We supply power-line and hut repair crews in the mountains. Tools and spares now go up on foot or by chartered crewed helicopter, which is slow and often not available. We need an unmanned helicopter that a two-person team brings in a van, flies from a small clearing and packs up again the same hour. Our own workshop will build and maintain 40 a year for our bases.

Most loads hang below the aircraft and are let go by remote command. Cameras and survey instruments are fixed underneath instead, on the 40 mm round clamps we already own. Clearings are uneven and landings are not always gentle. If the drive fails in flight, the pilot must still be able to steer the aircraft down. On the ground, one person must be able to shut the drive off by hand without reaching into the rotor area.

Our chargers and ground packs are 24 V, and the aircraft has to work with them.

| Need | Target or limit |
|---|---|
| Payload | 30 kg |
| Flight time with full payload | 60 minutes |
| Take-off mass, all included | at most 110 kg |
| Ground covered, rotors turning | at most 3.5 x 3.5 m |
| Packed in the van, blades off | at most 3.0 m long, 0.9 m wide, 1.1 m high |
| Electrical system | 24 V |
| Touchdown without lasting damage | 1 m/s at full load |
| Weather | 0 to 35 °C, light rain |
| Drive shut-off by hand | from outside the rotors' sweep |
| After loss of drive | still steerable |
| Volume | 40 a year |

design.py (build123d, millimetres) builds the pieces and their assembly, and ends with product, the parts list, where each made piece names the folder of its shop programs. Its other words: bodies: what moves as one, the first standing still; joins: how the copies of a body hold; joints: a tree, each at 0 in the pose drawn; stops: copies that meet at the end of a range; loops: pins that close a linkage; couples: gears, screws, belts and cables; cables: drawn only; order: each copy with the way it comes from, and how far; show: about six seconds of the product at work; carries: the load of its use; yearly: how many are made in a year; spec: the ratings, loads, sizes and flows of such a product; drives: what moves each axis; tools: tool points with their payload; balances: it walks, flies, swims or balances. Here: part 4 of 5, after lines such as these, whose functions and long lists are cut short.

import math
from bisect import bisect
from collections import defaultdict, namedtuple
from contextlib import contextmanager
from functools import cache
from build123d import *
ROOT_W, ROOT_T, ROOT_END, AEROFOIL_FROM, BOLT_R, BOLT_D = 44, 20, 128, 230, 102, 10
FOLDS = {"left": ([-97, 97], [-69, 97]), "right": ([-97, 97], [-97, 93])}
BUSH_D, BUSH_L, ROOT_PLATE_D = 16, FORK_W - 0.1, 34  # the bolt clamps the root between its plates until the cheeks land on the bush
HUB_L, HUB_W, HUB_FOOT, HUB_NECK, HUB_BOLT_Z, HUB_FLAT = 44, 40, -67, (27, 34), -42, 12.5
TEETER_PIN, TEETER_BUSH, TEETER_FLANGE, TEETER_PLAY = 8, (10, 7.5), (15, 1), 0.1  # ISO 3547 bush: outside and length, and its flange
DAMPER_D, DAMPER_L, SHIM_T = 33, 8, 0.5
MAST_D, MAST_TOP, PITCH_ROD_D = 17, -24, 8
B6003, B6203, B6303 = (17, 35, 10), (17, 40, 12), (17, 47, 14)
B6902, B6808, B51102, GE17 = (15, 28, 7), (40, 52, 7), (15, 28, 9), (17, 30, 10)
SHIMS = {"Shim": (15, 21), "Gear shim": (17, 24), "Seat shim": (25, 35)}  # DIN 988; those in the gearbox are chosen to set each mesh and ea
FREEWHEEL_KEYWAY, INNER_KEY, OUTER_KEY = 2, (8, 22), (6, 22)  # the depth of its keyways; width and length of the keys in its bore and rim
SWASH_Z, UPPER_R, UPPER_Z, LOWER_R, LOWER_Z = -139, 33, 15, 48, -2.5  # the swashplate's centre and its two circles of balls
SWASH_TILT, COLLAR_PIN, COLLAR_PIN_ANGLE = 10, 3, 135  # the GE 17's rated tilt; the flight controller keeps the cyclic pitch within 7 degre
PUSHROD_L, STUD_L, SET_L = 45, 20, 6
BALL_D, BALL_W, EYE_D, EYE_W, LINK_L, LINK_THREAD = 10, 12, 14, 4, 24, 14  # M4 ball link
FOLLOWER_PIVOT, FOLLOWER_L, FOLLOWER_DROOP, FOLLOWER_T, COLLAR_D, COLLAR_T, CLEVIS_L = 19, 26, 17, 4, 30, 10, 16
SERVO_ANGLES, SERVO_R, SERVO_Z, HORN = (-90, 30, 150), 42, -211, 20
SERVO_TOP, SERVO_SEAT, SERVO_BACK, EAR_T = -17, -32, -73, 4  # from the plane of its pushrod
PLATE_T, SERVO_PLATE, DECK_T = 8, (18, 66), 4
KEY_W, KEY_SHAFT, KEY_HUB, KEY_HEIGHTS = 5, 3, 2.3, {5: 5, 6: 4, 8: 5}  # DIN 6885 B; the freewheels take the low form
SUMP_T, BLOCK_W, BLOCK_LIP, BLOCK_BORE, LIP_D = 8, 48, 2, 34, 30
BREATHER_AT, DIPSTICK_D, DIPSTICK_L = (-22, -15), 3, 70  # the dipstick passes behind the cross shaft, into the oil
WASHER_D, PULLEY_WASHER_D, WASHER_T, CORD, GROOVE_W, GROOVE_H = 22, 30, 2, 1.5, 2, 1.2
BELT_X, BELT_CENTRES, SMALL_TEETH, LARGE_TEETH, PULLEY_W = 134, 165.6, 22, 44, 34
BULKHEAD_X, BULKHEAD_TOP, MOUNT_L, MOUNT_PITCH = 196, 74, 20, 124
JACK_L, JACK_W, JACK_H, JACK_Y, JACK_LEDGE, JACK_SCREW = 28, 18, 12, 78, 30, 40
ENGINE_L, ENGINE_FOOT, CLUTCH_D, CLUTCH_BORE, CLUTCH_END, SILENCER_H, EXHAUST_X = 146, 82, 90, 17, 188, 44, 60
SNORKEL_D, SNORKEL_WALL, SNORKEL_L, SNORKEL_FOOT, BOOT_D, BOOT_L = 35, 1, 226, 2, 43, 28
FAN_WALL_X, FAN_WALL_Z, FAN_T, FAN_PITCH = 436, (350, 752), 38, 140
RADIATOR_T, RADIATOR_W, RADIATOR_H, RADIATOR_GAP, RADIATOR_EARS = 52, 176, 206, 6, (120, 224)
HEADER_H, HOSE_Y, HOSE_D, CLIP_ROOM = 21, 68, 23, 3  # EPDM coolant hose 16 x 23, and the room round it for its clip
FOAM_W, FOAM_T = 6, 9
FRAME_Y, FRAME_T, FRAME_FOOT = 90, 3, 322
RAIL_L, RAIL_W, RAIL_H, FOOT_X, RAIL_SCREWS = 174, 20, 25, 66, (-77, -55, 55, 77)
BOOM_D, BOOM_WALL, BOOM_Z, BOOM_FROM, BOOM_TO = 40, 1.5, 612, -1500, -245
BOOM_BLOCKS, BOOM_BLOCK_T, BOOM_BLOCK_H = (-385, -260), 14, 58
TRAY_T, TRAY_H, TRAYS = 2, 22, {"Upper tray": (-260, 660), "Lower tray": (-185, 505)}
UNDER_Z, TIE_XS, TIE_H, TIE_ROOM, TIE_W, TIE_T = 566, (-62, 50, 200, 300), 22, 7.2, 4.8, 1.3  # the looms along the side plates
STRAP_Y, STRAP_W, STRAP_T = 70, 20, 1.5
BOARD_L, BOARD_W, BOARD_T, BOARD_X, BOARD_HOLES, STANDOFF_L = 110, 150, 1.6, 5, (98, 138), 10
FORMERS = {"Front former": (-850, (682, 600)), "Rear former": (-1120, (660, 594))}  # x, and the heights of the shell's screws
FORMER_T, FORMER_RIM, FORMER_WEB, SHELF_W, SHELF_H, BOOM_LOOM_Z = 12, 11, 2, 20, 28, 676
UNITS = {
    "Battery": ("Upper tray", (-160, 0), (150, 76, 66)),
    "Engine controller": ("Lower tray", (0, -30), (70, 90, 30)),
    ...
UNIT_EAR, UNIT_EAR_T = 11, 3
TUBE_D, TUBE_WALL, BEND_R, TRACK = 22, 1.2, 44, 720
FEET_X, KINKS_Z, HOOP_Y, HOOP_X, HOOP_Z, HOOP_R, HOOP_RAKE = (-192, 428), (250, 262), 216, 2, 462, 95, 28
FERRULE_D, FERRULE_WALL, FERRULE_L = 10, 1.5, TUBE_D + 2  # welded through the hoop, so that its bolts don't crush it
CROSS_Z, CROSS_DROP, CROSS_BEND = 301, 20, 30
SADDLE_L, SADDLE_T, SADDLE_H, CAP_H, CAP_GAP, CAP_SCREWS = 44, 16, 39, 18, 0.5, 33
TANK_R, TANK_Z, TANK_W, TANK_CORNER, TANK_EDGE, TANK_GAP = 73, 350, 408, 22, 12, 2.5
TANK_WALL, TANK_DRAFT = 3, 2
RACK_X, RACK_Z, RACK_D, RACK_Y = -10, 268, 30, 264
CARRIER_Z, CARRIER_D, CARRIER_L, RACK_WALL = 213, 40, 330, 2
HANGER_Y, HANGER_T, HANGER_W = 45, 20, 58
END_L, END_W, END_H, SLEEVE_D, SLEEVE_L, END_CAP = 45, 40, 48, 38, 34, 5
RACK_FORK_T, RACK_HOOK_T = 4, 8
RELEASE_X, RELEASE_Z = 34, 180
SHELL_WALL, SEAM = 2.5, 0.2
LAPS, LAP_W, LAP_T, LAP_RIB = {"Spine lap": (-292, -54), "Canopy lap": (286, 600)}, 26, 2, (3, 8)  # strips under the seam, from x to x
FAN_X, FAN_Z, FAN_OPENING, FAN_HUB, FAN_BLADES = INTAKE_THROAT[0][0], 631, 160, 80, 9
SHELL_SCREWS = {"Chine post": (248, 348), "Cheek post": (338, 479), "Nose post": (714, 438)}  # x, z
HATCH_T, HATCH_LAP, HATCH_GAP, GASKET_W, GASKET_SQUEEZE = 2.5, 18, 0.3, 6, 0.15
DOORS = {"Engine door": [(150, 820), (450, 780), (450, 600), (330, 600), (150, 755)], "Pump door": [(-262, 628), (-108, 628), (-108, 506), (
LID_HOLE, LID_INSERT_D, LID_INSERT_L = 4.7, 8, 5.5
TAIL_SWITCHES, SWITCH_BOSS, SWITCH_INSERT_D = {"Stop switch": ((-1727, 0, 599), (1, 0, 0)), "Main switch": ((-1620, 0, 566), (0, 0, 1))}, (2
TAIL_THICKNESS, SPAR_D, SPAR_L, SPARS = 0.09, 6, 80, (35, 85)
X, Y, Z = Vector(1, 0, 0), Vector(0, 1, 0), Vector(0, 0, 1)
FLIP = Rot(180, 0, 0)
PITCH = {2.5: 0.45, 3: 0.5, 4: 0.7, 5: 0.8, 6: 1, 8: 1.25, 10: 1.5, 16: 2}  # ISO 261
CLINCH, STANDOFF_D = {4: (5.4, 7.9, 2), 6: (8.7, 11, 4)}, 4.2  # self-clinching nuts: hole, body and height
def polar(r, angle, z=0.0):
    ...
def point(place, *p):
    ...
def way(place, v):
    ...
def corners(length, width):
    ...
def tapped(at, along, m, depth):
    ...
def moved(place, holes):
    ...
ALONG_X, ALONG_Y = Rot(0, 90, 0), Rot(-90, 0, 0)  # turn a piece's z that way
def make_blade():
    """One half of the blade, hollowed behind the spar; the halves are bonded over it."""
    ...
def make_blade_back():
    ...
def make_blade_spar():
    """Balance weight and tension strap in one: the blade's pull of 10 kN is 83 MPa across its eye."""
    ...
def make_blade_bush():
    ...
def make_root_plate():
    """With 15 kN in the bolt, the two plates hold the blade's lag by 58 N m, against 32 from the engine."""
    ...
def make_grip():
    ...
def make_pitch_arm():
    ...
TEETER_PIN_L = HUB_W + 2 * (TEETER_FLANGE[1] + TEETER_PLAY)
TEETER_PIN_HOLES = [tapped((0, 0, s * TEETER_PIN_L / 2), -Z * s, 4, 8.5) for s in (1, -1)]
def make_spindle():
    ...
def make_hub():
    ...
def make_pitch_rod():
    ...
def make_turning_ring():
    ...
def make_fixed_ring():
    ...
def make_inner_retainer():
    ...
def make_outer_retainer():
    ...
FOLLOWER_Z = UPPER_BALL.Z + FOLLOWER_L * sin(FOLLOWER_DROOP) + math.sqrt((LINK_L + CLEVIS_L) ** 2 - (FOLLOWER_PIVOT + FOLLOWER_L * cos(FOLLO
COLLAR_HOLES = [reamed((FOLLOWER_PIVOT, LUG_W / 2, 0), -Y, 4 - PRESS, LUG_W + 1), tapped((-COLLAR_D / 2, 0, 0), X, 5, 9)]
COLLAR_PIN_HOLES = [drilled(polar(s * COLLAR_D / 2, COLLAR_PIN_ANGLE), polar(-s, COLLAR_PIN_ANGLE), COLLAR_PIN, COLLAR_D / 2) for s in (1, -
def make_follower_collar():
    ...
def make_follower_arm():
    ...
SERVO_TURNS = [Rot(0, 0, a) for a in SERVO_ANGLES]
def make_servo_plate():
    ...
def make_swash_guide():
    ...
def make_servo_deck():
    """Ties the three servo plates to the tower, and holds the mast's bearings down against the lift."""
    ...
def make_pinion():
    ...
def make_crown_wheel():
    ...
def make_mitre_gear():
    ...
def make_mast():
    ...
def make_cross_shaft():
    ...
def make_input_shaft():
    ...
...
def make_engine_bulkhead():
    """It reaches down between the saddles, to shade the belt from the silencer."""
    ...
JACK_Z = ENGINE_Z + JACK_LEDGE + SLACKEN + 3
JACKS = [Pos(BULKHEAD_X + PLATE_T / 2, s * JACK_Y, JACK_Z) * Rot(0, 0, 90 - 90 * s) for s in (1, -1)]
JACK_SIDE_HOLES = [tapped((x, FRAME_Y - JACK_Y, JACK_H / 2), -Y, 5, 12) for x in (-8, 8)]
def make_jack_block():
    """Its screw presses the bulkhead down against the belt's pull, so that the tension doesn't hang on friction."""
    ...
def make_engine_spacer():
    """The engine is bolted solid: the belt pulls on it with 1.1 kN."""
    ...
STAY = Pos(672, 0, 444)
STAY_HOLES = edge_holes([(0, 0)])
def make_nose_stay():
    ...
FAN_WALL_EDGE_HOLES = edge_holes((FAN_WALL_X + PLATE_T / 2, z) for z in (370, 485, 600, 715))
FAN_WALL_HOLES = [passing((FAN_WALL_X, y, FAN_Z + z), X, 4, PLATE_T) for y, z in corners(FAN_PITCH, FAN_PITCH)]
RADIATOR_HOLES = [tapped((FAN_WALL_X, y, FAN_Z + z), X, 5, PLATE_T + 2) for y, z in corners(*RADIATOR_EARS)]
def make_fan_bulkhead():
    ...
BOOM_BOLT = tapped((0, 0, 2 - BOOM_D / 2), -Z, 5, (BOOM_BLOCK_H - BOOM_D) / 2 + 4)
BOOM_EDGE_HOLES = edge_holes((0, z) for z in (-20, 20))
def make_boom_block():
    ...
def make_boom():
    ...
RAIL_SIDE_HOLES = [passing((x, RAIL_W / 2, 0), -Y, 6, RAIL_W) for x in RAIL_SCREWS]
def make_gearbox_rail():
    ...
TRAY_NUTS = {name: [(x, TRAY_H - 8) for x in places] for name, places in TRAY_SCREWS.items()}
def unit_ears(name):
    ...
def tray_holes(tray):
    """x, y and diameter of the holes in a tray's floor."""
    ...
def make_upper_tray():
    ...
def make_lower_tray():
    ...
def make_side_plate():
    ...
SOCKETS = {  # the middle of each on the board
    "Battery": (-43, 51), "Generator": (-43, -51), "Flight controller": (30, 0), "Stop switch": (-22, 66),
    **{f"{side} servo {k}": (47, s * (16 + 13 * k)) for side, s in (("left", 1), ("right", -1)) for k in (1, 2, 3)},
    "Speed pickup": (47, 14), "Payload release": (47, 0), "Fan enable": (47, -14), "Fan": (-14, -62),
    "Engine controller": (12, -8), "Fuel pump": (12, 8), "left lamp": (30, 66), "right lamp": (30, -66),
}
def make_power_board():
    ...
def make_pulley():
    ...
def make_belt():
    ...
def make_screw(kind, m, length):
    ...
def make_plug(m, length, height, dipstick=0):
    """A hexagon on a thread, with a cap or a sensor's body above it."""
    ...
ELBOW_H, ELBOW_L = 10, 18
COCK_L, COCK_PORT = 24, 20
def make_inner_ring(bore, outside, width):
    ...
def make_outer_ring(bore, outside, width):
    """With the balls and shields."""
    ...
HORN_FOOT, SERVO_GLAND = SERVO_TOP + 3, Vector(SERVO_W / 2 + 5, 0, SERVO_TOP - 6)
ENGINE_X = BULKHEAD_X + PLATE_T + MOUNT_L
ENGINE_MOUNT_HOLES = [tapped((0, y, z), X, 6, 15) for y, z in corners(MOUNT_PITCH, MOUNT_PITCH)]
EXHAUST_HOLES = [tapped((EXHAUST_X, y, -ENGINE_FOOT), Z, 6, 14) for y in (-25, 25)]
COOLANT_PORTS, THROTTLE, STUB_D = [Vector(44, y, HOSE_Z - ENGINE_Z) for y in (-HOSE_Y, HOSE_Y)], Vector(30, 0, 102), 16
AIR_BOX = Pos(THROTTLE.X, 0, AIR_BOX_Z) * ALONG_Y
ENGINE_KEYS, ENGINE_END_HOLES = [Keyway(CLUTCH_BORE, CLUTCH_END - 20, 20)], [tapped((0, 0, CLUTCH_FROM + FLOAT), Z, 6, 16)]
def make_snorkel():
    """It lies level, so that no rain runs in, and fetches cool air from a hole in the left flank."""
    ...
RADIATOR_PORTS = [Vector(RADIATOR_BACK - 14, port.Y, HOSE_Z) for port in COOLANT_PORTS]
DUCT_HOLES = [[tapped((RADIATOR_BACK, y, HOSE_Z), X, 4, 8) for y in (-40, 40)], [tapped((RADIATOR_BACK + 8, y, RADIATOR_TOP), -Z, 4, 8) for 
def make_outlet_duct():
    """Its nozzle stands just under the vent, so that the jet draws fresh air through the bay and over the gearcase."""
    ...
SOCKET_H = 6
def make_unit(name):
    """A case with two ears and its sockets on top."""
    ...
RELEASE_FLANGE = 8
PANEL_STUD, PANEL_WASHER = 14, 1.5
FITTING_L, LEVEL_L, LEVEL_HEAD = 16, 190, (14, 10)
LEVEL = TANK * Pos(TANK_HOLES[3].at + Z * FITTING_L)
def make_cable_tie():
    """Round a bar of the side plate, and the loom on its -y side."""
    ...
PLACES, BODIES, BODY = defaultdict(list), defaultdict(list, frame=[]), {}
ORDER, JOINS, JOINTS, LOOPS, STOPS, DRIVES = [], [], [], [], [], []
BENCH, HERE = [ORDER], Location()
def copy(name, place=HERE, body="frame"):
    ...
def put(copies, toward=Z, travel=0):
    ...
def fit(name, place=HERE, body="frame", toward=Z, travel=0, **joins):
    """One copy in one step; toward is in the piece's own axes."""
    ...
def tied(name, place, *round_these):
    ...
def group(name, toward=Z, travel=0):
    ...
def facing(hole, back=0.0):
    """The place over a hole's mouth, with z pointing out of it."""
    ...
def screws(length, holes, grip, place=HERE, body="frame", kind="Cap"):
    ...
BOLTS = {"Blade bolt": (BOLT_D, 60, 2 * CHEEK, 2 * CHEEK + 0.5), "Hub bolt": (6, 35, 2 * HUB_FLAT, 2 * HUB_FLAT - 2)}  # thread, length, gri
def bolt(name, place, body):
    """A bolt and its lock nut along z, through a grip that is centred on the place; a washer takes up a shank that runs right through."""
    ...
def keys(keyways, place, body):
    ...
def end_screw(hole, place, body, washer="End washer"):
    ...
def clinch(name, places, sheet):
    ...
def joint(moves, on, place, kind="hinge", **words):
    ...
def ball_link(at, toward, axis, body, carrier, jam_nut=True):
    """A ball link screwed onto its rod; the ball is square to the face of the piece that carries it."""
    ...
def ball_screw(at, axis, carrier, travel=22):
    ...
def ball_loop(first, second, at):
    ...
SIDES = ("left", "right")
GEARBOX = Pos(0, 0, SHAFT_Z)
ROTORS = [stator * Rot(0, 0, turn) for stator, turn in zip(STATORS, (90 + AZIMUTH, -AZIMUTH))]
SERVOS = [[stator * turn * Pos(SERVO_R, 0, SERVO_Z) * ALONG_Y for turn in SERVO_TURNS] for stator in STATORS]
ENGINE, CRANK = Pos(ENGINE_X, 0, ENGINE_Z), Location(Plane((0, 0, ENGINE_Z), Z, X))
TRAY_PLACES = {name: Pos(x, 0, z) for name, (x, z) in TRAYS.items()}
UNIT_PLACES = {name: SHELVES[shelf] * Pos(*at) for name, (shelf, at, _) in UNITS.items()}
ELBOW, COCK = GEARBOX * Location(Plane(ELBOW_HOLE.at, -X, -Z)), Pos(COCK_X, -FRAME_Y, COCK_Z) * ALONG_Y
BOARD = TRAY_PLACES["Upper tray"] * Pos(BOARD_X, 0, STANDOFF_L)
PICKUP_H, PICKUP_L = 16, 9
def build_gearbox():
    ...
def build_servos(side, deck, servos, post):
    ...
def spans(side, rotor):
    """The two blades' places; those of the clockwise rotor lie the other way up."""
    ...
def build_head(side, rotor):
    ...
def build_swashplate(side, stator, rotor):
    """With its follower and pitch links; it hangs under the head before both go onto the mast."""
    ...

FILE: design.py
def build_pushrods(side, stator, servos):
    fixed = f"{side} fixed ring"
    for k, (turn, servo) in enumerate(zip(SERVO_TURNS, servos), 1):
        horn, rod = f"{side} servo {k}", f"{side} pushrod {k}"
        foot, top, across, out = point(servo, HORN, 0, 0), point(stator * turn, LOWER_R, 0, SWASH_Z + LOWER_Z), way(servo, Z), way(servo, X)
        with group(rod, (across + out).normalized(), 20):
            fit("Pushrod", Location(Plane((foot + top) / 2, z_dir=top - foot)) * Pos(0, 0, PUSHROD_L / 2), rod)
            ball_link(foot, top - foot, across, rod, horn)
            ball_link(top, foot - top, out, rod, fixed)
        ball_screw(foot, across, horn, 110)
        ball_screw(top, out, fixed)
        joint(rod, horn, Location(Plane(foot, z_dir=top - foot)), "ball")
        ball_loop(rod, fixed, top)


def build_side(k, s):
    plate = fit("Side plate", Pos(0, s * (FRAME_Y + FRAME_T / 2) - FRAME_T / 2, 0))
    outward = Rot(-90 * s, 0, 0)
    clinch("Clinch nut M6", [Pos(x, s * FRAME_Y, RAIL_Z) * outward * FLIP for x in RAIL_SCREWS], plate)
    for x, z in HOOP_BOLTS:
        place = Pos(x, s * (FRAME_Y + FRAME_T), z) * outward
        fit("Hoop post", place, "frame", Z, 10)
        screws(16, HOOP_POST_HOLES[:1], FRAME_T, place)
    for name in SHELL_SCREWS:
        _, _, holes, places = shell_post(name)
        fit(name, places[k], "frame", Z, 10)
        screws(10, holes[:1], FRAME_T, places[k])
    for x in CROSS_XS:
        fit("Saddle", saddle_place(x, s), "frame", -Y, 10)
        screws(16, SADDLE_SIDE_HOLES, FRAME_T, saddle_place(x, s))
    fit("Jack block", JACKS[k], "frame", -Y, 10)
    screws(12, JACK_SIDE_HOLES, FRAME_T, JACKS[k])
    with group(f"{SIDES[k]} jack screw", Z, JACK_SCREW):
        fit(f"Hex screw M5x{JACK_SCREW}", JACKS[k] * Pos(0, 0, ENGINE_Z + JACK_LEDGE + JACK_SCREW - JACK_Z))
        fit("Thin nut M5", JACKS[k] * Pos(0, 0, JACK_H), "frame", -Z, JACK_SCREW)


def saddle_place(x, s):
    return Pos(x, s * (FRAME_Y - SADDLE_T / 2), CROSS_Z) * Rot(0, 0, 90 - 90 * s)


def build_tray(name):
    place = TRAY_PLACES[name]
    tray = fit(name, place)
    clinch("Clinch nut M4", [place * Pos(x, s * (FRAME_Y - TRAY_T), z) * Rot(90 * s, 0, 0) for x, z in TRAY_NUTS[name] for s in (1, -1)], tray)
    clinch("Clinch nut M4", [place * Pos(x, y, 0) * FLIP for x, y, d in tray_holes(name) if d != STANDOFF_D], tray)
    clinch("Standoff", [place * Pos(x, y, 0) for x, y, d in tray_holes(name) if d == STANDOFF_D], tray)
    mount_units(name)


def mount_units(shelf):
    for unit in (unit for unit in UNITS if UNITS[unit][0] == shelf):
        fit(unit, UNIT_PLACES[unit], "frame", Z, 30)
        screws(8, [tapped(ear, -Z, 4, 8) for ear in unit_ears(unit)], UNIT_EAR_T, UNIT_PLACES[unit])


def build_frame():
    """The right side plate lies on the bench; all that stands between the plates is screwed to it, and the left one closes the frame."""
    members = defaultdict(list)

    def fasten(holes, length=12):
        members[length] += holes[::2]
        screws(length, holes[1::2], FRAME_T)

    def clamp_bulkhead(holes):
        put([copy("Shell washer", facing(h, FRAME_T)) for h in holes], -holes[0].along, 8)
        screws(12, holes, FRAME_T + SHELL_WASHER[2])

    with group("right side"):
        build_side(1, -1)
        fit("Drain cock", COCK, "frame", Z, PANEL_STUD + 2)
        fit("Thin nut M10", COCK * FLIP * Pos(0, 0, FRAME_T), "frame", Z, PANEL_STUD)
    with group("tank", Y, 150):
        floor = fit("Tank floor")
        for place in HANGERS:
            fit("Rack hanger", place, "frame", -Z, 10)
            screws(20, HANGER_TOP_HOLES, PLATE_T, place, kind="Countersunk")
        fit("Payload release", Pos(RELEASE_X, 0, FLOOR_Z), "frame", -Z, 10)
        screws(14, FLOOR_RELEASE_HOLES, RELEASE_FLANGE)
        tank = fit("Fuel tank", TANK, "frame", Z, 10)
        for s in (1, -1):
            tied("Tank strap", TANK * Pos(0, s * STRAP_Y, 0), tank, floor)
        for hole in TANK_HOLES:
            fitting = fit("Tank fitting", TANK * facing(hole) * FLIP, "frame", -Z, 10, press=[tank])
        fit("Level sensor", LEVEL, "frame", Z, LEVEL_L + 2, press=[fitting])
    fasten(FLOOR_EDGE_HOLES)

    body = "engine shaft"
    with group("engine", Y, 40):
        put([copy("Engine", ENGINE), copy("Engine shaft", CRANK, body)])
        fit("Silencer", ENGINE, "frame", -Z, 20)
        screws(55, EXHAUST_HOLES, SILENCER_H, ENGINE)
        for name, outside in (("Snorkel boot", "Engine-1"), ("Snorkel", "Snorkel boot-1")):
            fit(name, ENGINE * AIR_BOX * Pos(0, 0, SNORKEL_FOOT), "frame", Z, BOOT_L + 4, press=[outside])
        put([copy("Engine spacer", ENGINE * facing(h)) for h in ENGINE_MOUNT_HOLES], -X, 10)
        fit("Engine bulkhead", HERE, "frame", -X, 100)
        screws(40, ENGINE_MOUNT_HOLES, MOUNT_L + PLATE_T, ENGINE)
        keys(ENGINE_KEYS, CRANK, body)
        fit("Clutch", CRANK, body, -Z, 80)
        end_screw(ENGINE_END_HOLES[0], CRANK, body)
    joint(body, "frame", CRANK * Pos(0, 0, ENGINE_X))
    clamp_bulkhead(BULKHEAD_EDGE_HOLES[1::2])

    fan = FAN * Pos(0, 0, FAN_WALL_X + PLATE_T)
    with group("cooling", Y, 100):
        liner = fit("Intake liner")
        fit("Intake scoop", HERE, "frame", X, 20, glue=[liner])
        inserts = [tapped(h.at + X * (PLATE_T + FAN_T), X, 4, INSERT_L) for h in FAN_WALL_HOLES]
        for hole in inserts:
            fit("Insert M4", facing(hole), "frame", Z, 10, press=[liner])  # set with heat
        DRIVES.append({"joint": "fan", "by": put([copy("Fan frame", fan), copy("Fan rotor", fan, "fan")], -X, 20), "rated": 0.19, "peak": 0.25, "speed": 57000})
        fit("Fan bulkhead", HERE, "frame", -X, 20)
        screws(50, inserts, PLATE_T + FAN_T)
        fit("Radiator seal", HERE, "frame", -X, 20, glue=["Fan bulkhead-1"])
        fit("Radiator", HERE, "frame", -X, 20)
        screws(12, RADIATOR_HOLES, EAR_T)
        fit("Outlet duct", HERE, "frame", -X, 30)
        for holes in DUCT_HOLES:
            screws(8, holes, UNIT_EAR_T)
    joint("fan", "frame", fan)
    fasten(FAN_WALL_EDGE_HOLES)

    blocks = [Pos(x, 0, BOOM_Z) for x in BOOM_BLOCKS]
    with group("tail", Y, 40):
        boom = fit("Boom", Pos(0, 0, BOOM_Z))
        for place in blocks:
            fit("Boom block", place, "frame", X, 160)
            screws(55, [BOOM_BOLT], BOOM_BLOCK_H / 2 - BOOM_BOLT.at.Z, place)
        for name, (x, _) in FORMERS.items():
            former = fit(name, HERE, "frame", -X, x - BOOM_FROM + 100, glue=[boom])
            for spot in former_screws(name):
                fit("Insert M4", spot * Pos(0, 0, -SHELL_WALL - GLUE_GAP), "frame", Z, 10, press=[former])  # set with heat
            for place in (UNIT_PLACES[unit] * Pos(ear) for unit in UNITS if UNITS[unit][0] == name for ear in unit_ears(unit)):
                fit("Insert M4", place, "frame", Z, 10, press=[former])
            mount_units(name)
        fin = fit("Tail fin", HERE, "frame", -X, 160, glue=[boom])
        cap = fit("Tail cap", HERE, "frame", -X, 20, glue=[fin])
        for (name, hole), carrier in zip(SWITCH_HOLES.items(), (cap, fin)):
            fit("Insert M10", facing(hole), "frame", Z, PANEL_STUD, press=[carrier])  # set with heat
            fit(name, facing(hole), "frame", Z, PANEL_STUD + 2)
        for root, spot in zip(STABILISERS, both_sides(spots()["Tail"])):
            fit("Insert M4", spot * Pos(0, 0, -SHELL_WALL - GLUE_GAP), "frame", Z, 10, press=[fin])  # set with heat
            spars = [fit("Spar", root * Pos(-x, 0, -SPAR_SEAT), "frame", Z, 25, glue=[fin]) for x in SPARS]
            fit("Stabiliser", root, "frame", Z, SPAR_L, glue=[fin, *spars])
    fasten([h for place in blocks for h in moved(place, BOOM_EDGE_HOLES)])

    for name, place in TRAY_PLACES.items():
        with group(name.lower(), Y, 40):
            build_tray(name)
            if name == "Upper tray":
                fit("Power board", BOARD, "frame", Z, 30)
                screws(8, [tapped(p, -Z, 3, 8) for p in corners(*BOARD_HOLES)], BOARD_T, BOARD)
        fasten(moved(place, edge_holes(TRAY_NUTS[name])), 8)
    fit("Nose stay", STAY, "frame", Y, 20)
    fasten(moved(STAY, STAY_HOLES))
    with group("left side", Y, 140):
        build_side(0, 1)
    for length, holes in members.items():
        screws(length, holes, FRAME_T)
    clamp_bulkhead(BULKHEAD_EDGE_HOLES[::2])
    for s, plate in ((-1, "Side plate-1"), (1, "Side plate-2")):
        for x in TIE_XS:
            tied("Cable tie", Pos(x, s * FRAME_Y, UNDER_Z) * Rot(0, 0, 90 - 90 * s), plate)

    rails = [Pos(0, s * RAIL_Y, RAIL_Z) * Rot(0, 0, 90 - 90 * s) for s in (1, -1)]
    with group("gearbox"):
        build_gearbox()
        for place in rails:
            fit("Gearbox rail", place, "frame", -Z, 30)
        screws(40, FOOT_HOLES, RAIL_H, GEARBOX)
    ORDER[-1]["path"] = [[0, 0, 80], [-70, 0, 62], [0, 0, 150]]  # its pulley passes under the duct
    for place in rails:
        screws(30, [tapped(h.at, h.along, 6, 30) for h in RAIL_SIDE_HOLES], 0, place)
    ORDER.append({"put": [copy("Belt", CRANK * Pos(0, 0, BELT_X))], "in_place": "wound"})  # it is endless, and is looped over both pulleys with the engine raised in its slots


def panel_unit(name, place):
    fit(name, place, "frame", Z, PANEL_STUD + 2)
    fit("Sealing washer", place * FLIP * Pos(0, 0, SHELL_WALL), "frame", Z, PANEL_STUD)
    fit("Thin nut M10", place * FLIP * Pos(0, 0, SHELL_WALL + PANEL_WASHER), "frame", Z, PANEL_STUD)


def build_shell():
    doors = [place for name in DOORS for place in door_screws(name)]
    for k, (side, s) in enumerate(zip(SIDES, (1, -1))):
        at = {name: both_sides(spot)[k] for name, spot in spots().items()}
        posts = [place for name, place in at.items() if name.endswith("post")]
        with group(f"{side} shell", Y * s, 260):
            shell = fit(f"{side.title()} shell")
            for place in posts:
                fit("Grommet", place, "frame", -Z, 8, press=[shell])
            for place in [place for name, place in at.items() if name.endswith(("rear", "front"))] + doors * (side == "left"):
                fit("Lid insert", place, "frame", -Z, 6, press=[shell])
            panel_unit(f"{side.title()} lamp", at["Lamp"])
            if side == "right":
                panel_unit("Filler", at["Filler"])
                for name in LAPS:
                    fit(name, HERE, "frame", -Z, 10, glue=[shell])
        for place in posts:
            fit("Shell washer", place, "frame", Z, 8)
            fit("Button screw M4x16", place * Pos(0, 0, SHELL_WASHER[2]), "frame", Z, 18)
        for place in (place for name, place in at.items() if name.endswith(("Tail", "tie"))):
            fit("Button screw M4x8", place, "frame", Z, 10)
    with group("hatch", Z, 30):
        hatch = fit("Hatch")
        fit("Hatch pane", HERE, "frame", Z, 20, glue=[hatch])
        fit("Hatch gasket", HERE, "frame", -Z, 10, glue=[hatch])
    fit("Mast cover", HERE, "frame", Z, 15)
    for name in DOORS:
        fit(name, HERE, "frame", Y, 15)
    for place in lid_screws("Hatch") + lid_screws("Mast cover") + doors:
        fit("Button screw M3x8", place * Pos(0, 0, HATCH_T), "frame", Z, 10)

def build_landing_gear():
    with group("landing gear", -Z, 400):
        hoop = fit("Right hoop")
        tubes = [fit("Cross tube", Pos(x, 0, CROSS_Z) * Rot(0, -rake, 90), "frame", X, 30, weld=[hoop]) for x, rake in zip(CROSS_XS, (0, HOOP_RAKE))]
        for s, hoop in ((1, fit("Left hoop", HERE, "frame", Y, 30, weld=tubes)), (-1, hoop)):
            for x, z in HOOP_BOLTS:
                fit("Ferrule", Pos(x, s * HOOP_Y - FERRULE_L / 2, z) * ALONG_Y, "frame", Z * s, FERRULE_L + 2, weld=[hoop])
            place, (heel, knee, toe) = Pos(0, s * TRACK / 2, TUBE_D / 2), SKID_PATH[0]
            skid = fit("Skid", place, "frame", (Y * s * 0.6 - Z).normalized(), 30, weld=[hoop])
            for end in (heel, toe):
                fit("Skid plug", place * Location(Plane(end, z_dir=end - knee)), "frame", Z, 15, press=[skid])
    for s in (1, -1):
        screws(35, [tapped((x, s * (HOOP_Y - FERRULE_L / 2), z), -Y * s, 6, 16) for x, z in HOOP_BOLTS], FERRULE_L, kind="Button")
        for x, tube in zip(CROSS_XS, tubes):
            fit("Saddle cap", saddle_place(x, s), "frame", -Z, 20, clamp=[tube])
            screws(30, SADDLE_CAP_HOLES, CAP_H, saddle_place(x, s))


def build_rack():
    fit("Rack tube", Pos(RACK_X, 0, RACK_Z), "frame", -Y, 330)
    tube = fit("Carrier tube", Pos(RACK_X, -CARRIER_L / 2, CARRIER_Z) * ALONG_Y, "frame", -Z, 320)
    for place in HANGERS:
        screws(55, [HANGER_CROSS_HOLES[0]._replace(d=5)], 0, place)
        screws(SET_L, HANGER_SET_HOLES, SET_L - (HANGER_W - CARRIER_D) / 2, place, kind="Set")
    for s in (1, -1):
        fit("Carrier plug", Pos(RACK_X, s * CARRIER_L / 2, CARRIER_Z) * Rot(-90 * s, 0, 0), "frame", Z, 15, press=[tube])
        end = Pos(RACK_X, s * RACK_Y, RACK_Z)
        place = end * Rot(0, 0, 90 - 90 * s)
        fit("Rack block", place, "frame", Y, 50)
        screws(END_L, [END_CROSS_HOLES[0]._replace(d=5)], 0, place)
        for name, drop in (("Rack fork", RACK_FORK_T / 2), ("Rack hook", RACK_FORK_T + RACK_HOOK_T / 2)):
            fit(name, end * Pos(0, 0, -END_H / 2 - drop) * Rot(90 + 90 * s, 0, 0), "frame", Z * s, 4)
        screws(20, END_PLATE_HOLES, RACK_FORK_T + RACK_HOOK_T, place)


def build_helicopter():
    build_frame()
    for side, stator, rotor, deck, servos, post in zip(SIDES, STATORS, ROTORS, DECKS, SERVOS, shell_post("Shoulder post")[3]):
        build_servos(side, deck, servos, post)
        with group(f"{side} head", way(rotor, Z), 140):
            build_head(side, rotor)
            build_swashplate(side, stator, rotor)
        bolt("Hub bolt", rotor * Pos(0, 0, HUB_BOLT_Z) * ALONG_X, f"{side} rotor")
        collar = rotor * Pos(0, 0, FOLLOWER_Z)
        fit("Collar pin", collar * facing(COLLAR_PIN_HOLES[0], -COLLAR_D), f"{side} rotor", Z, COLLAR_D + 2, press=[f"Follower collar-{SIDES.index(side) + 1}"])
        screws(SET_L, COLLAR_HOLES[1:], SET_L - (COLLAR_D - MAST_D + 0.04) / 2, collar, f"{side} rotor", "Set")
        build_pushrods(side, stator, servos)
    build_shell()
    build_landing_gear()
    build_rack()
    for side, rotor in zip(SIDES, ROTORS):
        for k, span in enumerate(spans(side, rotor), 1):
            grip, lag, root = f"{side} pitch {k}", f"{side} blade {k}", span * Pos(BOLT_R, 0, 0) * (HERE if side == "left" else FLIP)
            with group(lag, way(span, X), 45):
                blade = fit("Blade", span, lag)
                spar = fit("Blade spar", span, lag, -Z, 10, glue=[blade])
                back = fit("Blade back", span, lag, -Z, 10, glue=[blade, spar])
                fit("Blade bush", root * Pos(0, 0, -BUSH_L / 2), lag, Z, BUSH_L, glue=[blade, spar, back])
                plates = [fit("Root plate", span * Pos(BOLT_R, 0, 0) * turn * Pos(0, 0, ROOT_T / 2), lag, Z, 10, glue=[half]) for turn, half in ((HERE, blade), (FLIP, back))]
            bolt("Blade bolt", root, grip)
            joint(lag, grip, root, range=FOLDS[side][k - 1], holds_by=[plates[0], BODIES[grip][0]])


build_helicopter()


# ================================================================ Cables and hoses
# Each ends in its plug or hose clip, which isn't drawn
PLUG_H, LOOM_Z, HIGH_LOOM_Z, DROP_X, HOSE_X, SERVO_LOOM_R = 12, 720, 760, -118, -102, 108


def cable(d, *path, finish="black rubber"):
    """Along straights between corners, each corner eased."""
    path = [Vector(p) for p in path]
    runs = [b - a for a, b in zip(path, path[1:])]
    room = [run.length * (0.9 if k in (0, len(runs) - 1) else 0.48) for k, run in enumerate(runs)]
    points = [(path[0], runs[0])]
    for k, (corner, into, out) in enumerate(zip(path[1:], runs, runs[1:])):
        ease = min(5 * d, *room[k : k + 2])
        points += [(corner - into.normalized() * ease, into), (corner + out.normalized() * ease, out)]
    return {"d": d, "finish": finish, "through": [["frame", list(p), list(run.normalized())] for p, run in (*points, (path[-1], runs[-1]))]}


def from_board(socket, z=LOOM_Z):
    plug = point(BOARD, *SOCKETS[socket], PLUG_H)
    return [plug, Vector(plug.X, plug.Y, z)]


def from_unit(name, y, z):
    plug = point(UNIT_PLACES[name], 0, y, UNITS[name][2][2] + SOCKET_H)
    return [plug, Vector(plug.X, plug.Y, z)]


def to_panel(name, k):
    return [point(both_sides(spots()[name])[k], 0, 0, -PANEL_STUD - lead) for lead in (30, 0)]


def to_tank(hole):
    return [point(TANK * facing(hole), 0, 0, FITTING_L + lead) for lead in (40, 0)]


def servo_cables():
    for side, stator, servos, start in zip(SIDES, STATORS, SERVOS, (-155, -25)):
        for k, (angle, servo) in enumerate(zip(SERVO_ANGLES, servos), 1):
            sweep_angle = (angle - 102) % 360 - 270 - start  # round the inboard side of the tower
            steps = math.ceil(abs(sweep_angle) / 45)
            way_round = [point(stator, polar(SERVO_LOOM_R, start + sweep_angle * i / steps, SERVO_Z + 6 * k)) for i in range(steps)]
            yield cable(4, *from_board(f"{side} servo {k}", LOOM_Z + 12), *way_round, point(servo, SERVO_GLAND + X * 42), point(servo, SERVO_GLAND))


def along_plate(s, lane, d, to):
    """Through the ties inside a side plate, in a lane so far above their middle."""
    return [Vector(x, s * (FRAME_Y - d / 2 - 0.1), UNDER_Z + lane) for x in (DROP_X, to)]


def forward(socket, s, lane, d, to, *path, finish="black rubber"):
    """From the board down ahead of its tray, along a side plate and on to its unit."""
    run = along_plate(s, lane, d, to)
    return cable(d, *from_board(socket), (DROP_X, run[0].Y, LOOM_Z), *run, *path, finish=finish)


def to_controller(d, start, y, z=BOOM_Z, finish="black rubber"):
    """Down ahead of the upper tray, and back to a socket of the engine controller."""
    end = from_unit("Engine controller", y, z)
    return cable(d, *start, *((DROP_X, end[0].Y, height) for height in (start[-1].Z, z)), *end[::-1], finish=finish)


def to_tail(name, start, lane, z):
    """Down ahead of the upper tray, and through the boom's tube to a switch."""
    ends = [point(facing(SWITCH_HOLES[name]), 0, 0, -PANEL_STUD - lead) for lead in (20, 0)]
    return cable(3, *start, (DROP_X, lane, start[-1].Z), (DROP_X, lane, z), (BOOM_TO + 30, 6, z), (BOOM_FROM - 30, 6, z), *ends)


def phase_core(k):
    """One of three from the engine controller to the starter-generator."""
    run, stud_at = along_plate(-1, 1 + 4 * k, 4, ENGINE_X + 119 + 8 * k), point(ENGINE, 119 + 8 * k, -52, 0)
    return cable(4, *from_unit("Engine controller", 5 * k - 26, run[0].Z), *run, (stud_at.X, run[0].Y, stud_at.Z), stud_at, finish="orange rubber")


FAN_PLUG, THROTTLE_X = Vector(FAN_SEAT - FAN_T / 2, 50, FAN_Z - FAN_OPENING / 2 - 3), ENGINE_X + THROTTLE.X
CABLES = [
    *servo_cables(),
    cable(7, *from_board("Battery", HIGH_LOOM_Z), *from_unit("Battery", 20, HIGH_LOOM_Z)[::-1], finish="red rubber"),
    *(to_controller(5, from_unit("Battery", y - 30, HIGH_LOOM_Z), y, finish=finish) for y, finish in ((9, "red rubber"), (15, "black rubber"))),
    to_controller(7, from_board("Generator"), 0, finish="red rubber"),
    to_controller(3, from_unit("Flight controller", 12, LOOM_Z - 8), 32, UNDER_Z + 30),
    *(phase_core(k) for k in range(3)),
    cable(7, *from_unit("Engine controller", -34, UNDER_Z), *along_plate(-1, -4.5, 7, THROTTLE_X), (THROTTLE_X, -17, UNDER_Z - 4.5)),
    cable(3, LEVEL.position + Vector(-LEVEL_HEAD[0], 0, LEVEL_HEAD[1]) / 2, *from_unit("Engine controller", -9, UNDER_Z - 8)[::-1]),
    *(cable(4, *from_board(name), *((DROP_X, SOCKETS[name][1], z) for z in (LOOM_Z, UNDER_Z + 20)), *from_unit(name, y, UNDER_Z + 20)[::-1]) for name, y in (("Engine controller", 24), ("Fuel pump", -9))),
    cable(6, *from_board("Flight controller"), *from_unit("Flight controller", 0, LOOM_Z)[::-1]),
    *(cable(3, *from_unit(name, 5 * s, z), (-640, 5 * s, z), (-520, 62 * s, z), (BOOM_BLOCKS[0], 62 * s, LOOM_Z - 12), *from_unit("Flight controller", 30 * s, LOOM_Z - 12)[::-1]) for name, s, z in (("Radio", -1, BOOM_LOOM_Z + 4), ("Satellite receiver", 1, BOOM_LOOM_Z))),
    cable(3, *from_board("Speed pickup"), (0, PICKUP_HOLE.at.Y, LOOM_Z), point(GEARBOX, PICKUP_HOLE.at + Z * PICKUP_H)),
    *(forward(name, 1, lane, d, 352, (352, 86, 490), *(FAN_PLUG + Vector(0, lane, z) for z in (490 - FAN_PLUG.Z, 0))) for name, lane, d in (("Fan", 7.5, 6), ("Fan enable", -4.5, 3))),
    cable(4, *from_board("Payload release", LOOM_Z + 12), *((HOSE_X + 12, 0, z) for z in (LOOM_Z + 12, FLOOR_Z - 18)), (RELEASE_X - 20, 0, FLOOR_Z - 18)),
    *(forward(f"{side} lamp", s, -9.5, 3, 320, (345, 84 * s, 530), (385, 120 * s, 520), *to_panel("Lamp", k)) for k, (side, s) in enumerate(zip(SIDES, (1, -1)))),
    to_tail("Stop switch", from_board("Stop switch"), 22, BOOM_Z + 3),
    to_tail("Main switch", from_unit("Battery", 0, HIGH_LOOM_Z), 16, BOOM_Z - 3),
    # The gear oil drains past the tank, to its cock
    cable(8, point(ELBOW, ELBOW_L, 0, ELBOW_H), *((HOSE_X - 8, ELBOW_HOLE.at.Y, z) for z in (ELBOW.position.Z - ELBOW_H, HOOP_Z)), *(point(COCK, 0, -COCK_PORT - lead, COCK_L) for lead in (30, 0))),
    # Fuel: filler, feed, the feed's weighted end on the tank's floor, pressure line, and the vent, which leaves through the belly
    *(cable(6, *path, finish="yellow rubber") for path in (
        (*to_panel("Filler", 1)[::-1], (HOSE_X, -48, 690), (HOSE_X, -48, 490), *to_tank(TANK_HOLES[0])),
        (*to_tank(TANK_HOLES[1])[::-1], (HOSE_X, 45, 490), (HOSE_X, 45, UNDER_Z + 14), *from_unit("Fuel pump", 0, UNDER_Z + 14)[::-1]),
        (*(point(TANK * facing(TANK_HOLES[1]), 0, 0, -z) for z in (2 * TANK_WALL, 35)), *((x, 0, TANK_Z + TANK_WALL + 3.2) for x in (10, 45))),
        (*from_unit("Fuel pump", 9, UNDER_Z + 6), *along_plate(1, 0.5, 6, THROTTLE_X), (THROTTLE_X, 17, UNDER_Z)),
        (*to_tank(TANK_HOLES[2])[::-1], *((DROP_X + 2, TANK_HOLES[2].at.Y, z) for z in (UNDER_Z, FRAME_FOOT))),
    )),
    *(cable(HOSE_D, point(ENGINE, port), end, finish="blue rubber") for port, end in zip(COOLANT_PORTS, RADIATOR_PORTS)),
]


# ================================================================ Pieces
AL, AL_7075, AL_SHEET = "aluminium 6061-T6", "aluminium 7075-T6", "aluminium 5052-H32"
SHAFT_STEEL, GEAR_STEEL, STAINLESS = "alloy steel 42CrMo4", "case-hardening steel 16MnCr5", "stainless steel 304"
WHITE, BLACK, RED = "#eef3ee paint", "#1c1c1f anodised aluminium", "#a81a1c anodised aluminium"
MADE = {name: {"folder": name.lower().replace(" ", "_"), "material": material, "finish": finish} for material, finish, names in [
    ("phenolic laminate", "#dfe0dc paint", ["Blade", "Blade back"]),
    (AL_7075, BLACK, ["Hub", "Grip", "Pitch arm", "Turning ring", "Fixed ring", "Inner retainer", "Outer retainer", "Follower collar", "Follower arm", "Pulley"]),
    (SHAFT_STEEL, "blackened steel", ["Pitch rod", "End washer", "Crown spacer", "Input spacer", "Blade bush", "Blade spar", "Pulley washer"]),
    (STAINLESS, "stainless steel", ["Boom"]),  # not magnetic, for the compass on it; its weight balances the engine
    (SHAFT_STEEL, "bright steel", ["Cross shaft", "Input shaft"]),
    (SHAFT_STEEL, "chrome", ["Mast"]),
    (SHAFT_STEEL, "blackened steel", ["Spindle"]),
    (GEAR_STEEL, "steel", ["Crown wheel", "Pinion", "Mitre gear"]),
    (AL, "aluminium", ["Gearcase", "Sump", "Bearing block", "Tower", "Input housing", "Gearbox rail", "Servo plate", "Servo deck", "Swash guide"]),
    (AL, "aluminium", ["Engine bulkhead", "Fan bulkhead", "Engine spacer", "Jack block", "Snorkel", "Nose stay", "Boom block", "Hoop post", "Shoulder post", "Chine post", "Cheek post", "Nose post", "Rack tube"]),
    (AL, BLACK, ["Side plate", "Tank floor", "Saddle", "Saddle cap", "Carrier tube", "Rack hook"]),
    (AL_7075, "aluminium", ["Rack fork", "Root plate"]),
    (AL, RED, ["Rack block", "Rack hanger"]),
    (AL_SHEET, "aluminium", ["Upper tray", "Lower tray"]),
    (SHAFT_STEEL, "chrome", ["Skid", "Left hoop", "Right hoop", "Cross tube", "Ferrule"]),
    ("HDPE", "#eef3ee plastic", ["Fuel tank"]),
    ("ABS", WHITE, ["Left shell", "Right shell"]),
    ("PA12", WHITE, ["Intake liner", "Intake scoop", "Hatch", "Mast cover", *DOORS, "Tail fin", "Stabiliser"]),
    ("PA12", "#8f9895 paint", ["Hatch pane"]),
    ("PA12", "black paint", ["Tail cap"]),
    ("PA12", "black plastic", ["Outlet duct"]),
    ("PA12", "white plastic", [*LAPS, *FORMERS]),
    ("FR4", "green", ["Power board"]),
] for name in names}


def thread(male, d, start, end):
    return {"male": male, "d": d, "pitch": PITCH[d], "from": list(start), "to": list(end)}


def taps(holes):
    return [thread(False, h.d, h.at, h.at + h.along * h.depth) for h in holes]


def stud(d, length):
    return [thread(True, d, Vector(), -Z * length)]


def bought(what, material, finish, grams, threads=(), **words):
    return {"bought": what, "material": material, "finish": finish, "grams": grams, **({"threads": threads} if threads else {}), **words}


ENGINE_UNIT = "Wankel petrol motor 175 cm3, 16 kW at 6000 rpm, liquid-cooled, oiled by 1:50 premix, with three-phase starter-generator 24 V 500 W and water pump"
SERVO_UNIT = "brushless servo 66 x 30, 24 V 2.5 A, 8 N m, steel gears, absolute encoder, with horn"
FAN_UNIT, LINK_UNIT = "axial fan 160 x 38 with brushless motor, 24 V 240 W, 9500 rpm, enable input", "ball link rod end M4, bore 4"
THRUST_UNIT, SPHERE_UNIT = "thrust bearing F15-28M, 15 x 28 x 9", "spherical plain bearing GE 17 C, stainless, 17 x 30 x 14"
NORMS = {"Cap": "ISO4762", "Button": "ISO7380", "Countersunk": "ISO10642", "Set": "ISO4026", "Hex": "ISO4017"}
BOUGHT = {
    **{name: {"bought": f"{NORMS[name.split()[0]]} {name.split()[-1]}"} for name in PLACES if " screw M" in name},
    **{name: {"bought": f"{norm} {name.split()[-1]}"} for kind, norm in (("Lock nut", "ISO7040"), ("Thin nut", "ISO4035"), ("Washer", "ISO7089"), ("Dowel", "ISO2338"), ("Clinch nut", "CLINCH")) for name in PLACES if name.startswith(kind)},
    **{f"Bearing {size} {side}": {"bought": f"BEARING {size}"} for size in (6003, 6203, 6902) for side in ("inner", "outer")},
    **{f"Bearing 6808 {side}": bought("ball bearing 6808-2RS, 40 x 52 x 7", "bearing steel 100Cr6", "ground steel", grams) for side, grams in (("inner", 12), ("outer", 21))},
    **{f"Bearing 6303 {side}": bought("ball bearing 6303 C3, 17 x 47 x 14", "bearing steel 100Cr6", "ground steel", grams) for side, grams in (("inner", 35), ("outer", 80))},
    **{f"Key {w}x{length}": bought(f"parallel key DIN6885 B {w} x {KEY_HEIGHTS[w]} x {length}, 42CrMo4 hardened and tempered", SHAFT_STEEL, "bright steel", 0.0078 * w * KEY_HEIGHTS[w] * length) for w, length in ((KEY_W, 14), (KEY_W, 20), INNER_KEY, OUTER_KEY)},
    **{name: bought(f"fitted socket bolt M{m} x {length}, plain shank {shank:g}, class 12.9", SHAFT_STEEL, "blackened steel", 0.008 * m * m * length, [thread(True, m, -Z * shank, -Z * length)]) for name, (m, length, _, shank) in BOLTS.items()},
    **{name: bought(f"shim ring {bore} x {outside} x {SHIM_T}, steel, DIN 988", "spring steel", "bright steel", 0.003 * (outside**2 - bore**2)) for name, (bore, outside) in SHIMS.items()},
    "Teeter pin": bought(f"hardened and ground pivot pin {TEETER_PIN} x {TEETER_PIN_L:g}, tapped M4 at both ends", "bearing steel 100Cr6", "ground steel", 15, taps(TEETER_PIN_HOLES)),
    "Teeter bush": bought("flanged bush, PTFE-lined bronze, 8 x 10 x 7.5, ISO 3547", "phosphor bronze", "bronze", 2.5),
    "Collar pin": bought(f"coiled spring pin {COLLAR_PIN} x {COLLAR_D}, ISO 8750", "stainless steel 420", "stainless steel", 1.2),
    "Lid insert": bought("flanged knurled press-in insert M3 for a 4.7 mm hole", "brass C360", "brass", 1.3, [thread(False, 3, -Z * 0.3, -Z * LID_INSERT_L)]),
    "Insert M4": {"bought": f"INSERT M4x{INSERT_L}"},
    "Insert M10": bought(f"knurled heat-set bush M10 for a {SWITCH_INSERT_D} mm hole", "brass C360", "brass", 3.5, [thread(False, 10, Vector(), -Z * SWITCH_BOSS[1])]),
    "Standoff": {"bought": f"STANDOFF M3x{STANDOFF_L}"},
    "Pushrod": {"bought": f"ROD M4x{PUSHROD_L}"},
    "Follower stud": {"bought": f"ROD M4x{STUD_L}"},
    "Tower O-ring": {"bought": f"ORING {TOWER_GROOVE[0]:g}x{CORD}"},
    "Housing O-ring": {"bought": f"ORING {HOUSING_GROOVE[0]:g}x{CORD}"},
    "Lip seal": bought("rotary shaft seal 30 x 47 x 7, type A, fkm", "rubber FKM", "black rubber", 20),
    "Thrust race": bought(THRUST_UNIT, "bearing steel 100Cr6", "ground steel", 15),
    "Thrust washer": bought(THRUST_UNIT, "bearing steel 100Cr6", "ground steel", 9),
    "Swash ball": bought(SPHERE_UNIT, "stainless steel 420", "chrome", 23),  # it slides greased on the mast's hard chrome
    "Swash socket": bought(SPHERE_UNIT, "stainless steel 420", "ground steel", 18),
    "Damper": bought("rotor head damper 18 x 33.6 x 8, 70 Shore A", "rubber NBR", "black rubber", 6),
    "Link eye": bought(LINK_UNIT, AL_7075, BLACK, 2.5, [thread(False, 4, X * LINK_L, X * (LINK_L - LINK_THREAD))]),
    "Link ball": bought(LINK_UNIT, "bearing steel 100Cr6", "chrome", 4),
    "Clevis": bought("clevis DIN 71752 G 4 x 8", "mild steel S235", "blackened steel", 5, [thread(False, 4, X * CLEVIS_L, X * 8)]),
    "Freewheel": bought("sprag freewheel CSK 25 PP, 25 x 52 x 15, 85 N m", "bearing steel 100Cr6", "ground steel", 140),  # either of the two bears more than the clutch passes
    "Belt": bought("timing belt round-tooth 8 mm, 30 wide, endless, 600 long, 75 teeth, high-power grade in HNBR", "rubber", "black rubber", 86, flexible=True),
    "Drain plug": bought("magnetic drain plug M8 with bonded seal", "mild steel S235", "zinc steel", 8, stud(8, SUMP_T)),
    "Drain elbow": bought("swivel hose elbow M8 with bonded seal", "brass C360", "brass", 12, stud(8, SUMP_T)),
    "Drain cock": bought("oil drain valve with cap, hose nipple and M10 stud", AL, "aluminium", 18, stud(10, PANEL_STUD)),
    "Breather": bought("filler plug M10 with breather and dipstick", "brass C360", "brass", 18, stud(10, 10)),
    "Speed pickup": bought("Hall gear-tooth sensor M8, 5 V 10 mA", STAINLESS, "stainless steel", 14, stud(8, PICKUP_L)),
    "Servo": bought(SERVO_UNIT, AL, BLACK, 250),
    "Servo horn": bought(SERVO_UNIT, AL_7075, RED, 15, [thread(False, 4, (HORN, 0, -BALL_W / 2), (HORN, 0, HORN_FOOT))]),
    "Engine": bought(ENGINE_UNIT, "aluminium A356", "cast aluminium", 8600, taps(ENGINE_MOUNT_HOLES + EXHAUST_HOLES)),
    "Engine shaft": bought(ENGINE_UNIT, SHAFT_STEEL, "ground steel", 530, taps(ENGINE_END_HOLES)),
    "Clutch": bought("centrifugal clutch 35 N m with timing pulley HTD 8M, 22 teeth, bore 17", "steel C45", "blackened steel", 950),
    "Snorkel boot": bought("fluoro-lined silicone intake boot for a 35 mm tube", "silicone", "black rubber", 18),
    "Silencer": bought("insulated silencer of the engine's maker", STAINLESS, "stainless steel", 1000),
    "Radiator": bought(f"two-pass radiator {RADIATOR_H} x {RADIATOR_W} x {RADIATOR_T} with pressure cap and coolant", AL, "black paint", 1600, taps(DUCT_HOLES[0] + DUCT_HOLES[1])),
    "Radiator seal": bought(f"self-adhesive EPDM foam strip {FOAM_W} x {FOAM_T}", "foam", "black rubber", 5),
    "Fan frame": bought(FAN_UNIT, "PA6-GF30", "black plastic", 360),
    "Fan rotor": bought(FAN_UNIT, "PA6-GF30", "black plastic", 170),
    "Battery": bought("lithium battery pack 24 V 10 Ah in a hard case, with 60 A fuse, protection board with remote on/off input, and thermistor", "ABS", "blue plastic", 1600),
    "Engine controller": bought("engine controller 24 V 40 W with ignition, starter driver, charge regulator and CAN port", AL, BLACK, 320),
    "Fuel pump": bought("fuel pump 24 V 20 W with filter and regulator", AL, "aluminium", 190),
    "Flight controller": bought("flight controller 5 V 3 W, two damped inertial units and barometer", AL, "orange paint", 90),
    "Radio": bought("telemetry and pilot's radio 5 V 2 W", AL, BLACK, 70),
    "Satellite receiver": bought("satellite receiver with antenna and compass, 5 V 0.5 W", "ABS", "black plastic", 50),
    "Payload release": bought("electric cargo release 50 kg, 24 V 24 W", AL, BLACK, 520),
    "Left lamp": bought("navigation lamp LED red, 24 V 3 W, M10 stud", "PC", "#a5231c plastic", 45, stud(10, PANEL_STUD)),
    "Right lamp": bought("navigation lamp LED green, 24 V 3 W, M10 stud", "PC", "#2f7d32 plastic", 45, stud(10, PANEL_STUD)),
    "Stop switch": bought("latching mushroom stop button M10, 24 V 1 A", AL, "red plastic", 14, stud(10, PANEL_STUD)),
    "Main switch": bought("sealed latching push switch M10, 24 V 1 A", AL, BLACK, 12, stud(10, PANEL_STUD)),
    "Level sensor": bought("capacitive fuel level probe 4.5 x 190, 5 V 10 mA", STAINLESS, "stainless steel", 20),
    "Hatch gasket": bought("EPDM foam gasket, self-adhesive", "foam", "black rubber", 1),
    "Filler": bought("fuelling valve M10 with cap", AL, "grey aluminium", 22, stud(10, PANEL_STUD)),
    "Sealing washer": bought("sealing washer 10 x 18 x 1.5", "rubber EPDM", "black rubber", 0.3),
    "Grommet": bought("flanged rubber bush 4 x 8 x 14", "rubber", "black rubber", 0.5),
    "Shell washer": bought("wide washer 4.3 x 12 x 1, ISO 7093", STAINLESS, "stainless steel", 0.8),
    "Tank fitting": bought("push-in tank nipple for a 12 mm hole, 6 mm hose", "rubber FKM", "black rubber", 4),
    "Tank strap": bought("hook-and-loop strap 20 x 800", "fabric webbing", "black fabric", 18, flexible=True),
    "Cable tie": bought("cable tie 4.8 x 200, nylon, 220 N", "PA6", "black plastic", 1, flexible=True),
    "Skid plug": bought("tube end plug for round tube 22 x 1.2", "TPE", "dark grey plastic", 3),
    "Carrier plug": bought("tube end plug for round tube 40 x 2", "TPE", "black plastic", 8),
    "Spar": bought(f"carbon rod {SPAR_D} x {SPAR_L}", "carbon fibre", "black", 3.5),
}


if __name__ == "__main__":
    assembly = Compound(children=[
        *[place * make_blade() for place in PLACES["Blade"]],  # Blade
        *[place * make_hub() for place in PLACES["Hub"]],  # Hub
        *[place * make_grip() for place in PLACES["Grip"]],  # Grip
        *[place * make_pitch_arm() for place in PLACES["Pitch arm"]],  # Pitch arm
        *[place * make_turning_ring() for place in PLACES["Turning ring"]],  # Turning ring
        *[place * make_fixed_ring() for place in PLACES["Fixed ring"]],  # Fixed ring
        *[place * make_inner_retainer() for place in PLACES["Inner retainer"]],  # Inner retainer
        *[place * make_outer_retainer() for place in PLACES["Outer retainer"]],  # Outer retainer
        *[place * make_follower_collar() for place in PLACES["Follower collar"]],  # Follower collar
        *[place * make_follower_arm() for place in PLACES["Follower arm"]],  # Follower arm
        *[place * make_pulley() for place in PLACES["Pulley"]],  # Pulley
        *[place * make_pitch_rod() for place in PLACES["Pitch rod"]],  # Pitch rod
        *[place * make_end_washer() for place in PLACES["End washer"]],  # End washer
        *[place * make_crown_spacer() for place in PLACES["Crown spacer"]],  # Crown spacer
        *[place * make_input_spacer() for place in PLACES["Input spacer"]],  # Input spacer
        *[place * make_blade_bush() for place in PLACES["Blade bush"]],  # Blade bush
        *[place * make_boom() for place in PLACES["Boom"]],  # Boom
        *[place * make_mast() for place in PLACES["Mast"]],  # Mast
        *[place * make_spindle() for place in PLACES["Spindle"]],  # Spindle
        *[place * make_cross_shaft() for place in PLACES["Cross shaft"]],  # Cross shaft
        *[place * make_input_shaft() for place in PLACES["Input shaft"]],  # Input shaft
        *[place * make_crown_wheel() for place in PLACES["Crown wheel"]],  # Crown wheel
        *[place * make_pinion() for place in PLACES["Pinion"]],  # Pinion
        *[place * make_mitre_gear() for place in PLACES["Mitre gear"]],  # Mitre gear
        *[place * make_gearcase() for place in PLACES["Gearcase"]],  # Gearcase
        *[place * make_sump() for place in PLACES["Sump"]],  # Sump
        *[place * make_bearing_block() for place in PLACES["Bearing block"]],  # Bearing block
        *[place * make_tower() for place in PLACES["Tower"]],  # Tower
        *[place * make_input_housing() for place in PLACES["Input housing"]],  # Input housing
        *[place * make_gearbox_rail() for place in PLACES["Gearbox rail"]],  # Gearbox rail
        *[place * make_servo_plate() for place in PLACES["Servo plate"]],  # Servo plate
        *[place * make_servo_deck() for place in PLACES["Servo deck"]],  # Servo deck
        *[place * make_swash_guide() for place in PLACES["Swash guide"]],  # Swash guide
        *[place * make_engine_bulkhead() for place in PLACES["Engine bulkhead"]],  # Engine bulkhead
        *[place * make_fan_bulkhead() for place in PLACES["Fan bulkhead"]],  # Fan bulkhead
        *[place * make_engine_spacer() for place in PLACES["Engine spacer"]],  # Engine spacer
        *[place * make_snorkel() for place in PLACES["Snorkel"]],  # Snorkel
        *[place * make_nose_stay() for place in PLACES["Nose stay"]],  # Nose stay
        *[place * make_boom_block() for place in PLACES["Boom block"]],  # Boom block
        *[place * make_hoop_post() for place in PLACES["Hoop post"]],  # Hoop post
        *[place * make_shoulder_post() for place in PLACES["Shoulder post"]],  # Shoulder post
        *[place * make_chine_post() for place in PLACES["Chine post"]],  # Chine post
        *[place * make_cheek_post() for place in PLACES["Cheek post"]],  # Cheek post
        *[place * make_nose_post() for place in PLACES["Nose post"]],  # Nose post
        *[place * make_rack_tube() for place in PLACES["Rack tube"]],  # Rack tube

        *[place * make_side_plate() for place in PLACES["Side plate"]],  # Side plate
        *[place * make_tank_floor() for place in PLACES["Tank floor"]],  # Tank floor
        *[place * make_saddle() for place in PLACES["Saddle"]],  # Saddle
        *[place * make_saddle_cap() for place in PLACES["Saddle cap"]],  # Saddle cap
        *[place * make_carrier_tube() for place in PLACES["Carrier tube"]],  # Carrier tube
        *[place * make_rack_hook() for place in PLACES["Rack hook"]],  # Rack hook
        *[place * make_rack_fork() for place in PLACES["Rack fork"]],  # Rack fork
        *[place * make_rack_block() for place in PLACES["Rack block"]],  # Rack block
        *[place * make_rack_hanger() for place in PLACES["Rack hanger"]],  # Rack hanger
        *[place * make_upper_tray() for place in PLACES["Upper tray"]],  # Upper tray
        *[place * make_lower_tray() for place in PLACES["Lower tray"]],  # Lower tray
        *[place * make_skid() for place in PLACES["Skid"]],  # Skid
        *[place * make_left_hoop() for place in PLACES["Left hoop"]],  # Left hoop
        *[place * make_right_hoop() for place in PLACES["Right hoop"]],  # Right hoop
        *[place * make_cross_tube() for place in PLACES["Cross tube"]],  # Cross tube
        *[place * make_ferrule() for place in PLACES["Ferrule"]],  # Ferrule
        *[place * make_fuel_tank() for place in PLACES["Fuel tank"]],  # Fuel tank
        *[place * make_left_shell() for place in PLACES["Left shell"]],  # Left shell
        *[place * make_right_shell() for place in PLACES["Right shell"]],  # Right shell
        *[place * make_intake_liner() for place in PLACES["Intake liner"]],  # Intake liner
        *[place * make_intake_scoop() for place in PLACES["Intake scoop"]],  # Intake scoop
        *[place * make_hatch() for place in PLACES["Hatch"]],  # Hatch
        *[place * make_mast_cover() for place in PLACES["Mast cover"]],  # Mast cover
        *[place * make_engine_door() for place in PLACES["Engine door"]],  # Engine door
        *[place * make_pump_door() for place in PLACES["Pump door"]],  # Pump door
        *[place * make_tail_fin() for place in PLACES["Tail fin"]],  # Tail fin
        *[place * make_stabiliser() for place in PLACES["Stabiliser"]],  # Stabiliser
        *[place * make_hatch_pane() for place in PLACES["Hatch pane"]],  # Hatch pane
        *[place * make_tail_cap() for place in PLACES["Tail cap"]],  # Tail cap
        *[place * make_power_board() for place in PLACES["Power board"]],  # Power board
        *[place * make_blade_back() for place in PLACES["Blade back"]],  # Blade back
        *[place * make_blade_spar() for place in PLACES["Blade spar"]],  # Blade spar
        *[place * make_root_plate() for place in PLACES["Root plate"]],  # Root plate
        *[place * make_pulley_washer() for place in PLACES["Pulley washer"]],  # Pulley washer
        *[place * make_jack_block() for place in PLACES["Jack block"]],  # Jack block
        *[place * make_outlet_duct() for place in PLACES["Outlet duct"]],  # Outlet duct
        *[place * make_spine_lap() for place in PLACES["Spine lap"]],  # Spine lap
        *[place * make_canopy_lap() for place in PLACES["Canopy lap"]],  # Canopy lap
        *[place * make_front_former() for place in PLACES["Front former"]],  # Front former
        *[place * make_rear_former() for place in PLACES["Rear former"]],  # Rear former
        *[place * make_unit("Battery") for place in PLACES["Battery"]],  # Battery
        *[place * make_inner_ring(*B6003) for place in PLACES["Bearing 6003 inner"]],  # Bearing 6003 inner
        *[place * make_outer_ring(*B6003) for place in PLACES["Bearing 6003 outer"]],  # Bearing 6003 outer
        *[place * make_inner_ring(*B6203) for place in PLACES["Bearing 6203 inner"]],  # Bearing 6203 inner
        *[place * make_outer_ring(*B6203) for place in PLACES["Bearing 6203 outer"]],  # Bearing 6203 outer
        *[place * make_inner_ring(*B6303) for place in PLACES["Bearing 6303 inner"]],  # Bearing 6303 inner
        *[place * make_outer_ring(*B6303) for place in PLACES["Bearing 6303 outer"]],  # Bearing 6303 outer
        *[place * make_inner_ring(*B6808) for place in PLACES["Bearing 6808 inner"]],  # Bearing 6808 inner
        *[place * make_outer_ring(*B6808) for place in PLACES["Bearing 6808 outer"]],  # Bearing 6808 outer
        *[place * make_inner_ring(*B6902) for place in PLACES["Bearing 6902 inner"]],  # Bearing 6902 inner
        *[place * make_outer_ring(*B6902) for place in PLACES["Bearing 6902 outer"]],  # Bearing 6902 outer
        *[place * make_belt() for place in PLACES["Belt"]],  # Belt
        *[place * make_screw("Low", *BOLTS["Blade bolt"][:2]) for place in PLACES["Blade bolt"]],  # Blade bolt
        *[place * make_plug(10, 10, 14, DIPSTICK_L) for place in PLACES["Breather"]],  # Breather
        *[place * make_screw("Button", 3, 8) for place in PLACES["Button screw M3x8"]],  # Button screw M3x8
        *[place * make_screw("Button", 4, 8) for place in PLACES["Button screw M4x8"]],  # Button screw M4x8
        *[place * make_screw("Button", 4, 16) for place in PLACES["Button screw M4x16"]],  # Button screw M4x16
        *[place * make_screw("Button", 6, 35) for place in PLACES["Button screw M6x35"]],  # Button screw M6x35
        *[place * make_cable_tie() for place in PLACES["Cable tie"]],  # Cable tie
        *[place * make_screw("Cap", 2.5, 6) for place in PLACES["Cap screw M2.5x6"]],  # Cap screw M2.5x6
        *[place * make_screw("Cap", 3, 8) for place in PLACES["Cap screw M3x8"]],  # Cap screw M3x8
        *[place * make_screw("Cap", 4, 8) for place in PLACES["Cap screw M4x8"]],  # Cap screw M4x8
        *[place * make_screw("Cap", 4, 10) for place in PLACES["Cap screw M4x10"]],  # Cap screw M4x10
        *[place * make_screw("Cap", 4, 12) for place in PLACES["Cap screw M4x12"]],  # Cap screw M4x12
        *[place * make_screw("Cap", 4, 16) for place in PLACES["Cap screw M4x16"]],  # Cap screw M4x16
        *[place * make_screw("Cap", 4, 20) for place in PLACES["Cap screw M4x20"]],  # Cap screw M4x20
        *[place * make_screw("Cap", 4, 50) for place in PLACES["Cap screw M4x50"]],  # Cap screw M4x50
        *[place * make_screw("Cap", 5, 12) for place in PLACES["Cap screw M5x12"]],  # Cap screw M5x12
        *[place * make_screw("Cap", 5, 14) for place in PLACES["Cap screw M5x14"]],  # Cap screw M5x14
        *[place * make_screw("Cap", 5, 16) for place in PLACES["Cap screw M5x16"]],  # Cap screw M5x16
        *[place * make_screw("Cap", 5, 20) for place in PLACES["Cap screw M5x20"]],  # Cap screw M5x20
        *[place * make_screw("Cap", 5, 30) for place in PLACES["Cap screw M5x30"]],  # Cap screw M5x30
        *[place * make_screw("Cap", 5, 45) for place in PLACES["Cap screw M5x45"]],  # Cap screw M5x45
        *[place * make_screw("Cap", 5, 55) for place in PLACES["Cap screw M5x55"]],  # Cap screw M5x55
        *[place * make_screw("Cap", 6, 16) for place in PLACES["Cap screw M6x16"]],  # Cap screw M6x16
        *[place * make_screw("Cap", 6, 30) for place in PLACES["Cap screw M6x30"]],  # Cap screw M6x30
        *[place * make_screw("Cap", 6, 40) for place in PLACES["Cap screw M6x40"]],  # Cap screw M6x40
        *[place * make_screw("Cap", 6, 55) for place in PLACES["Cap screw M6x55"]],  # Cap screw M6x55
        *[place * make_screw("Cap", 8, 40) for place in PLACES["Cap screw M8x40"]],  # Cap screw M8x40
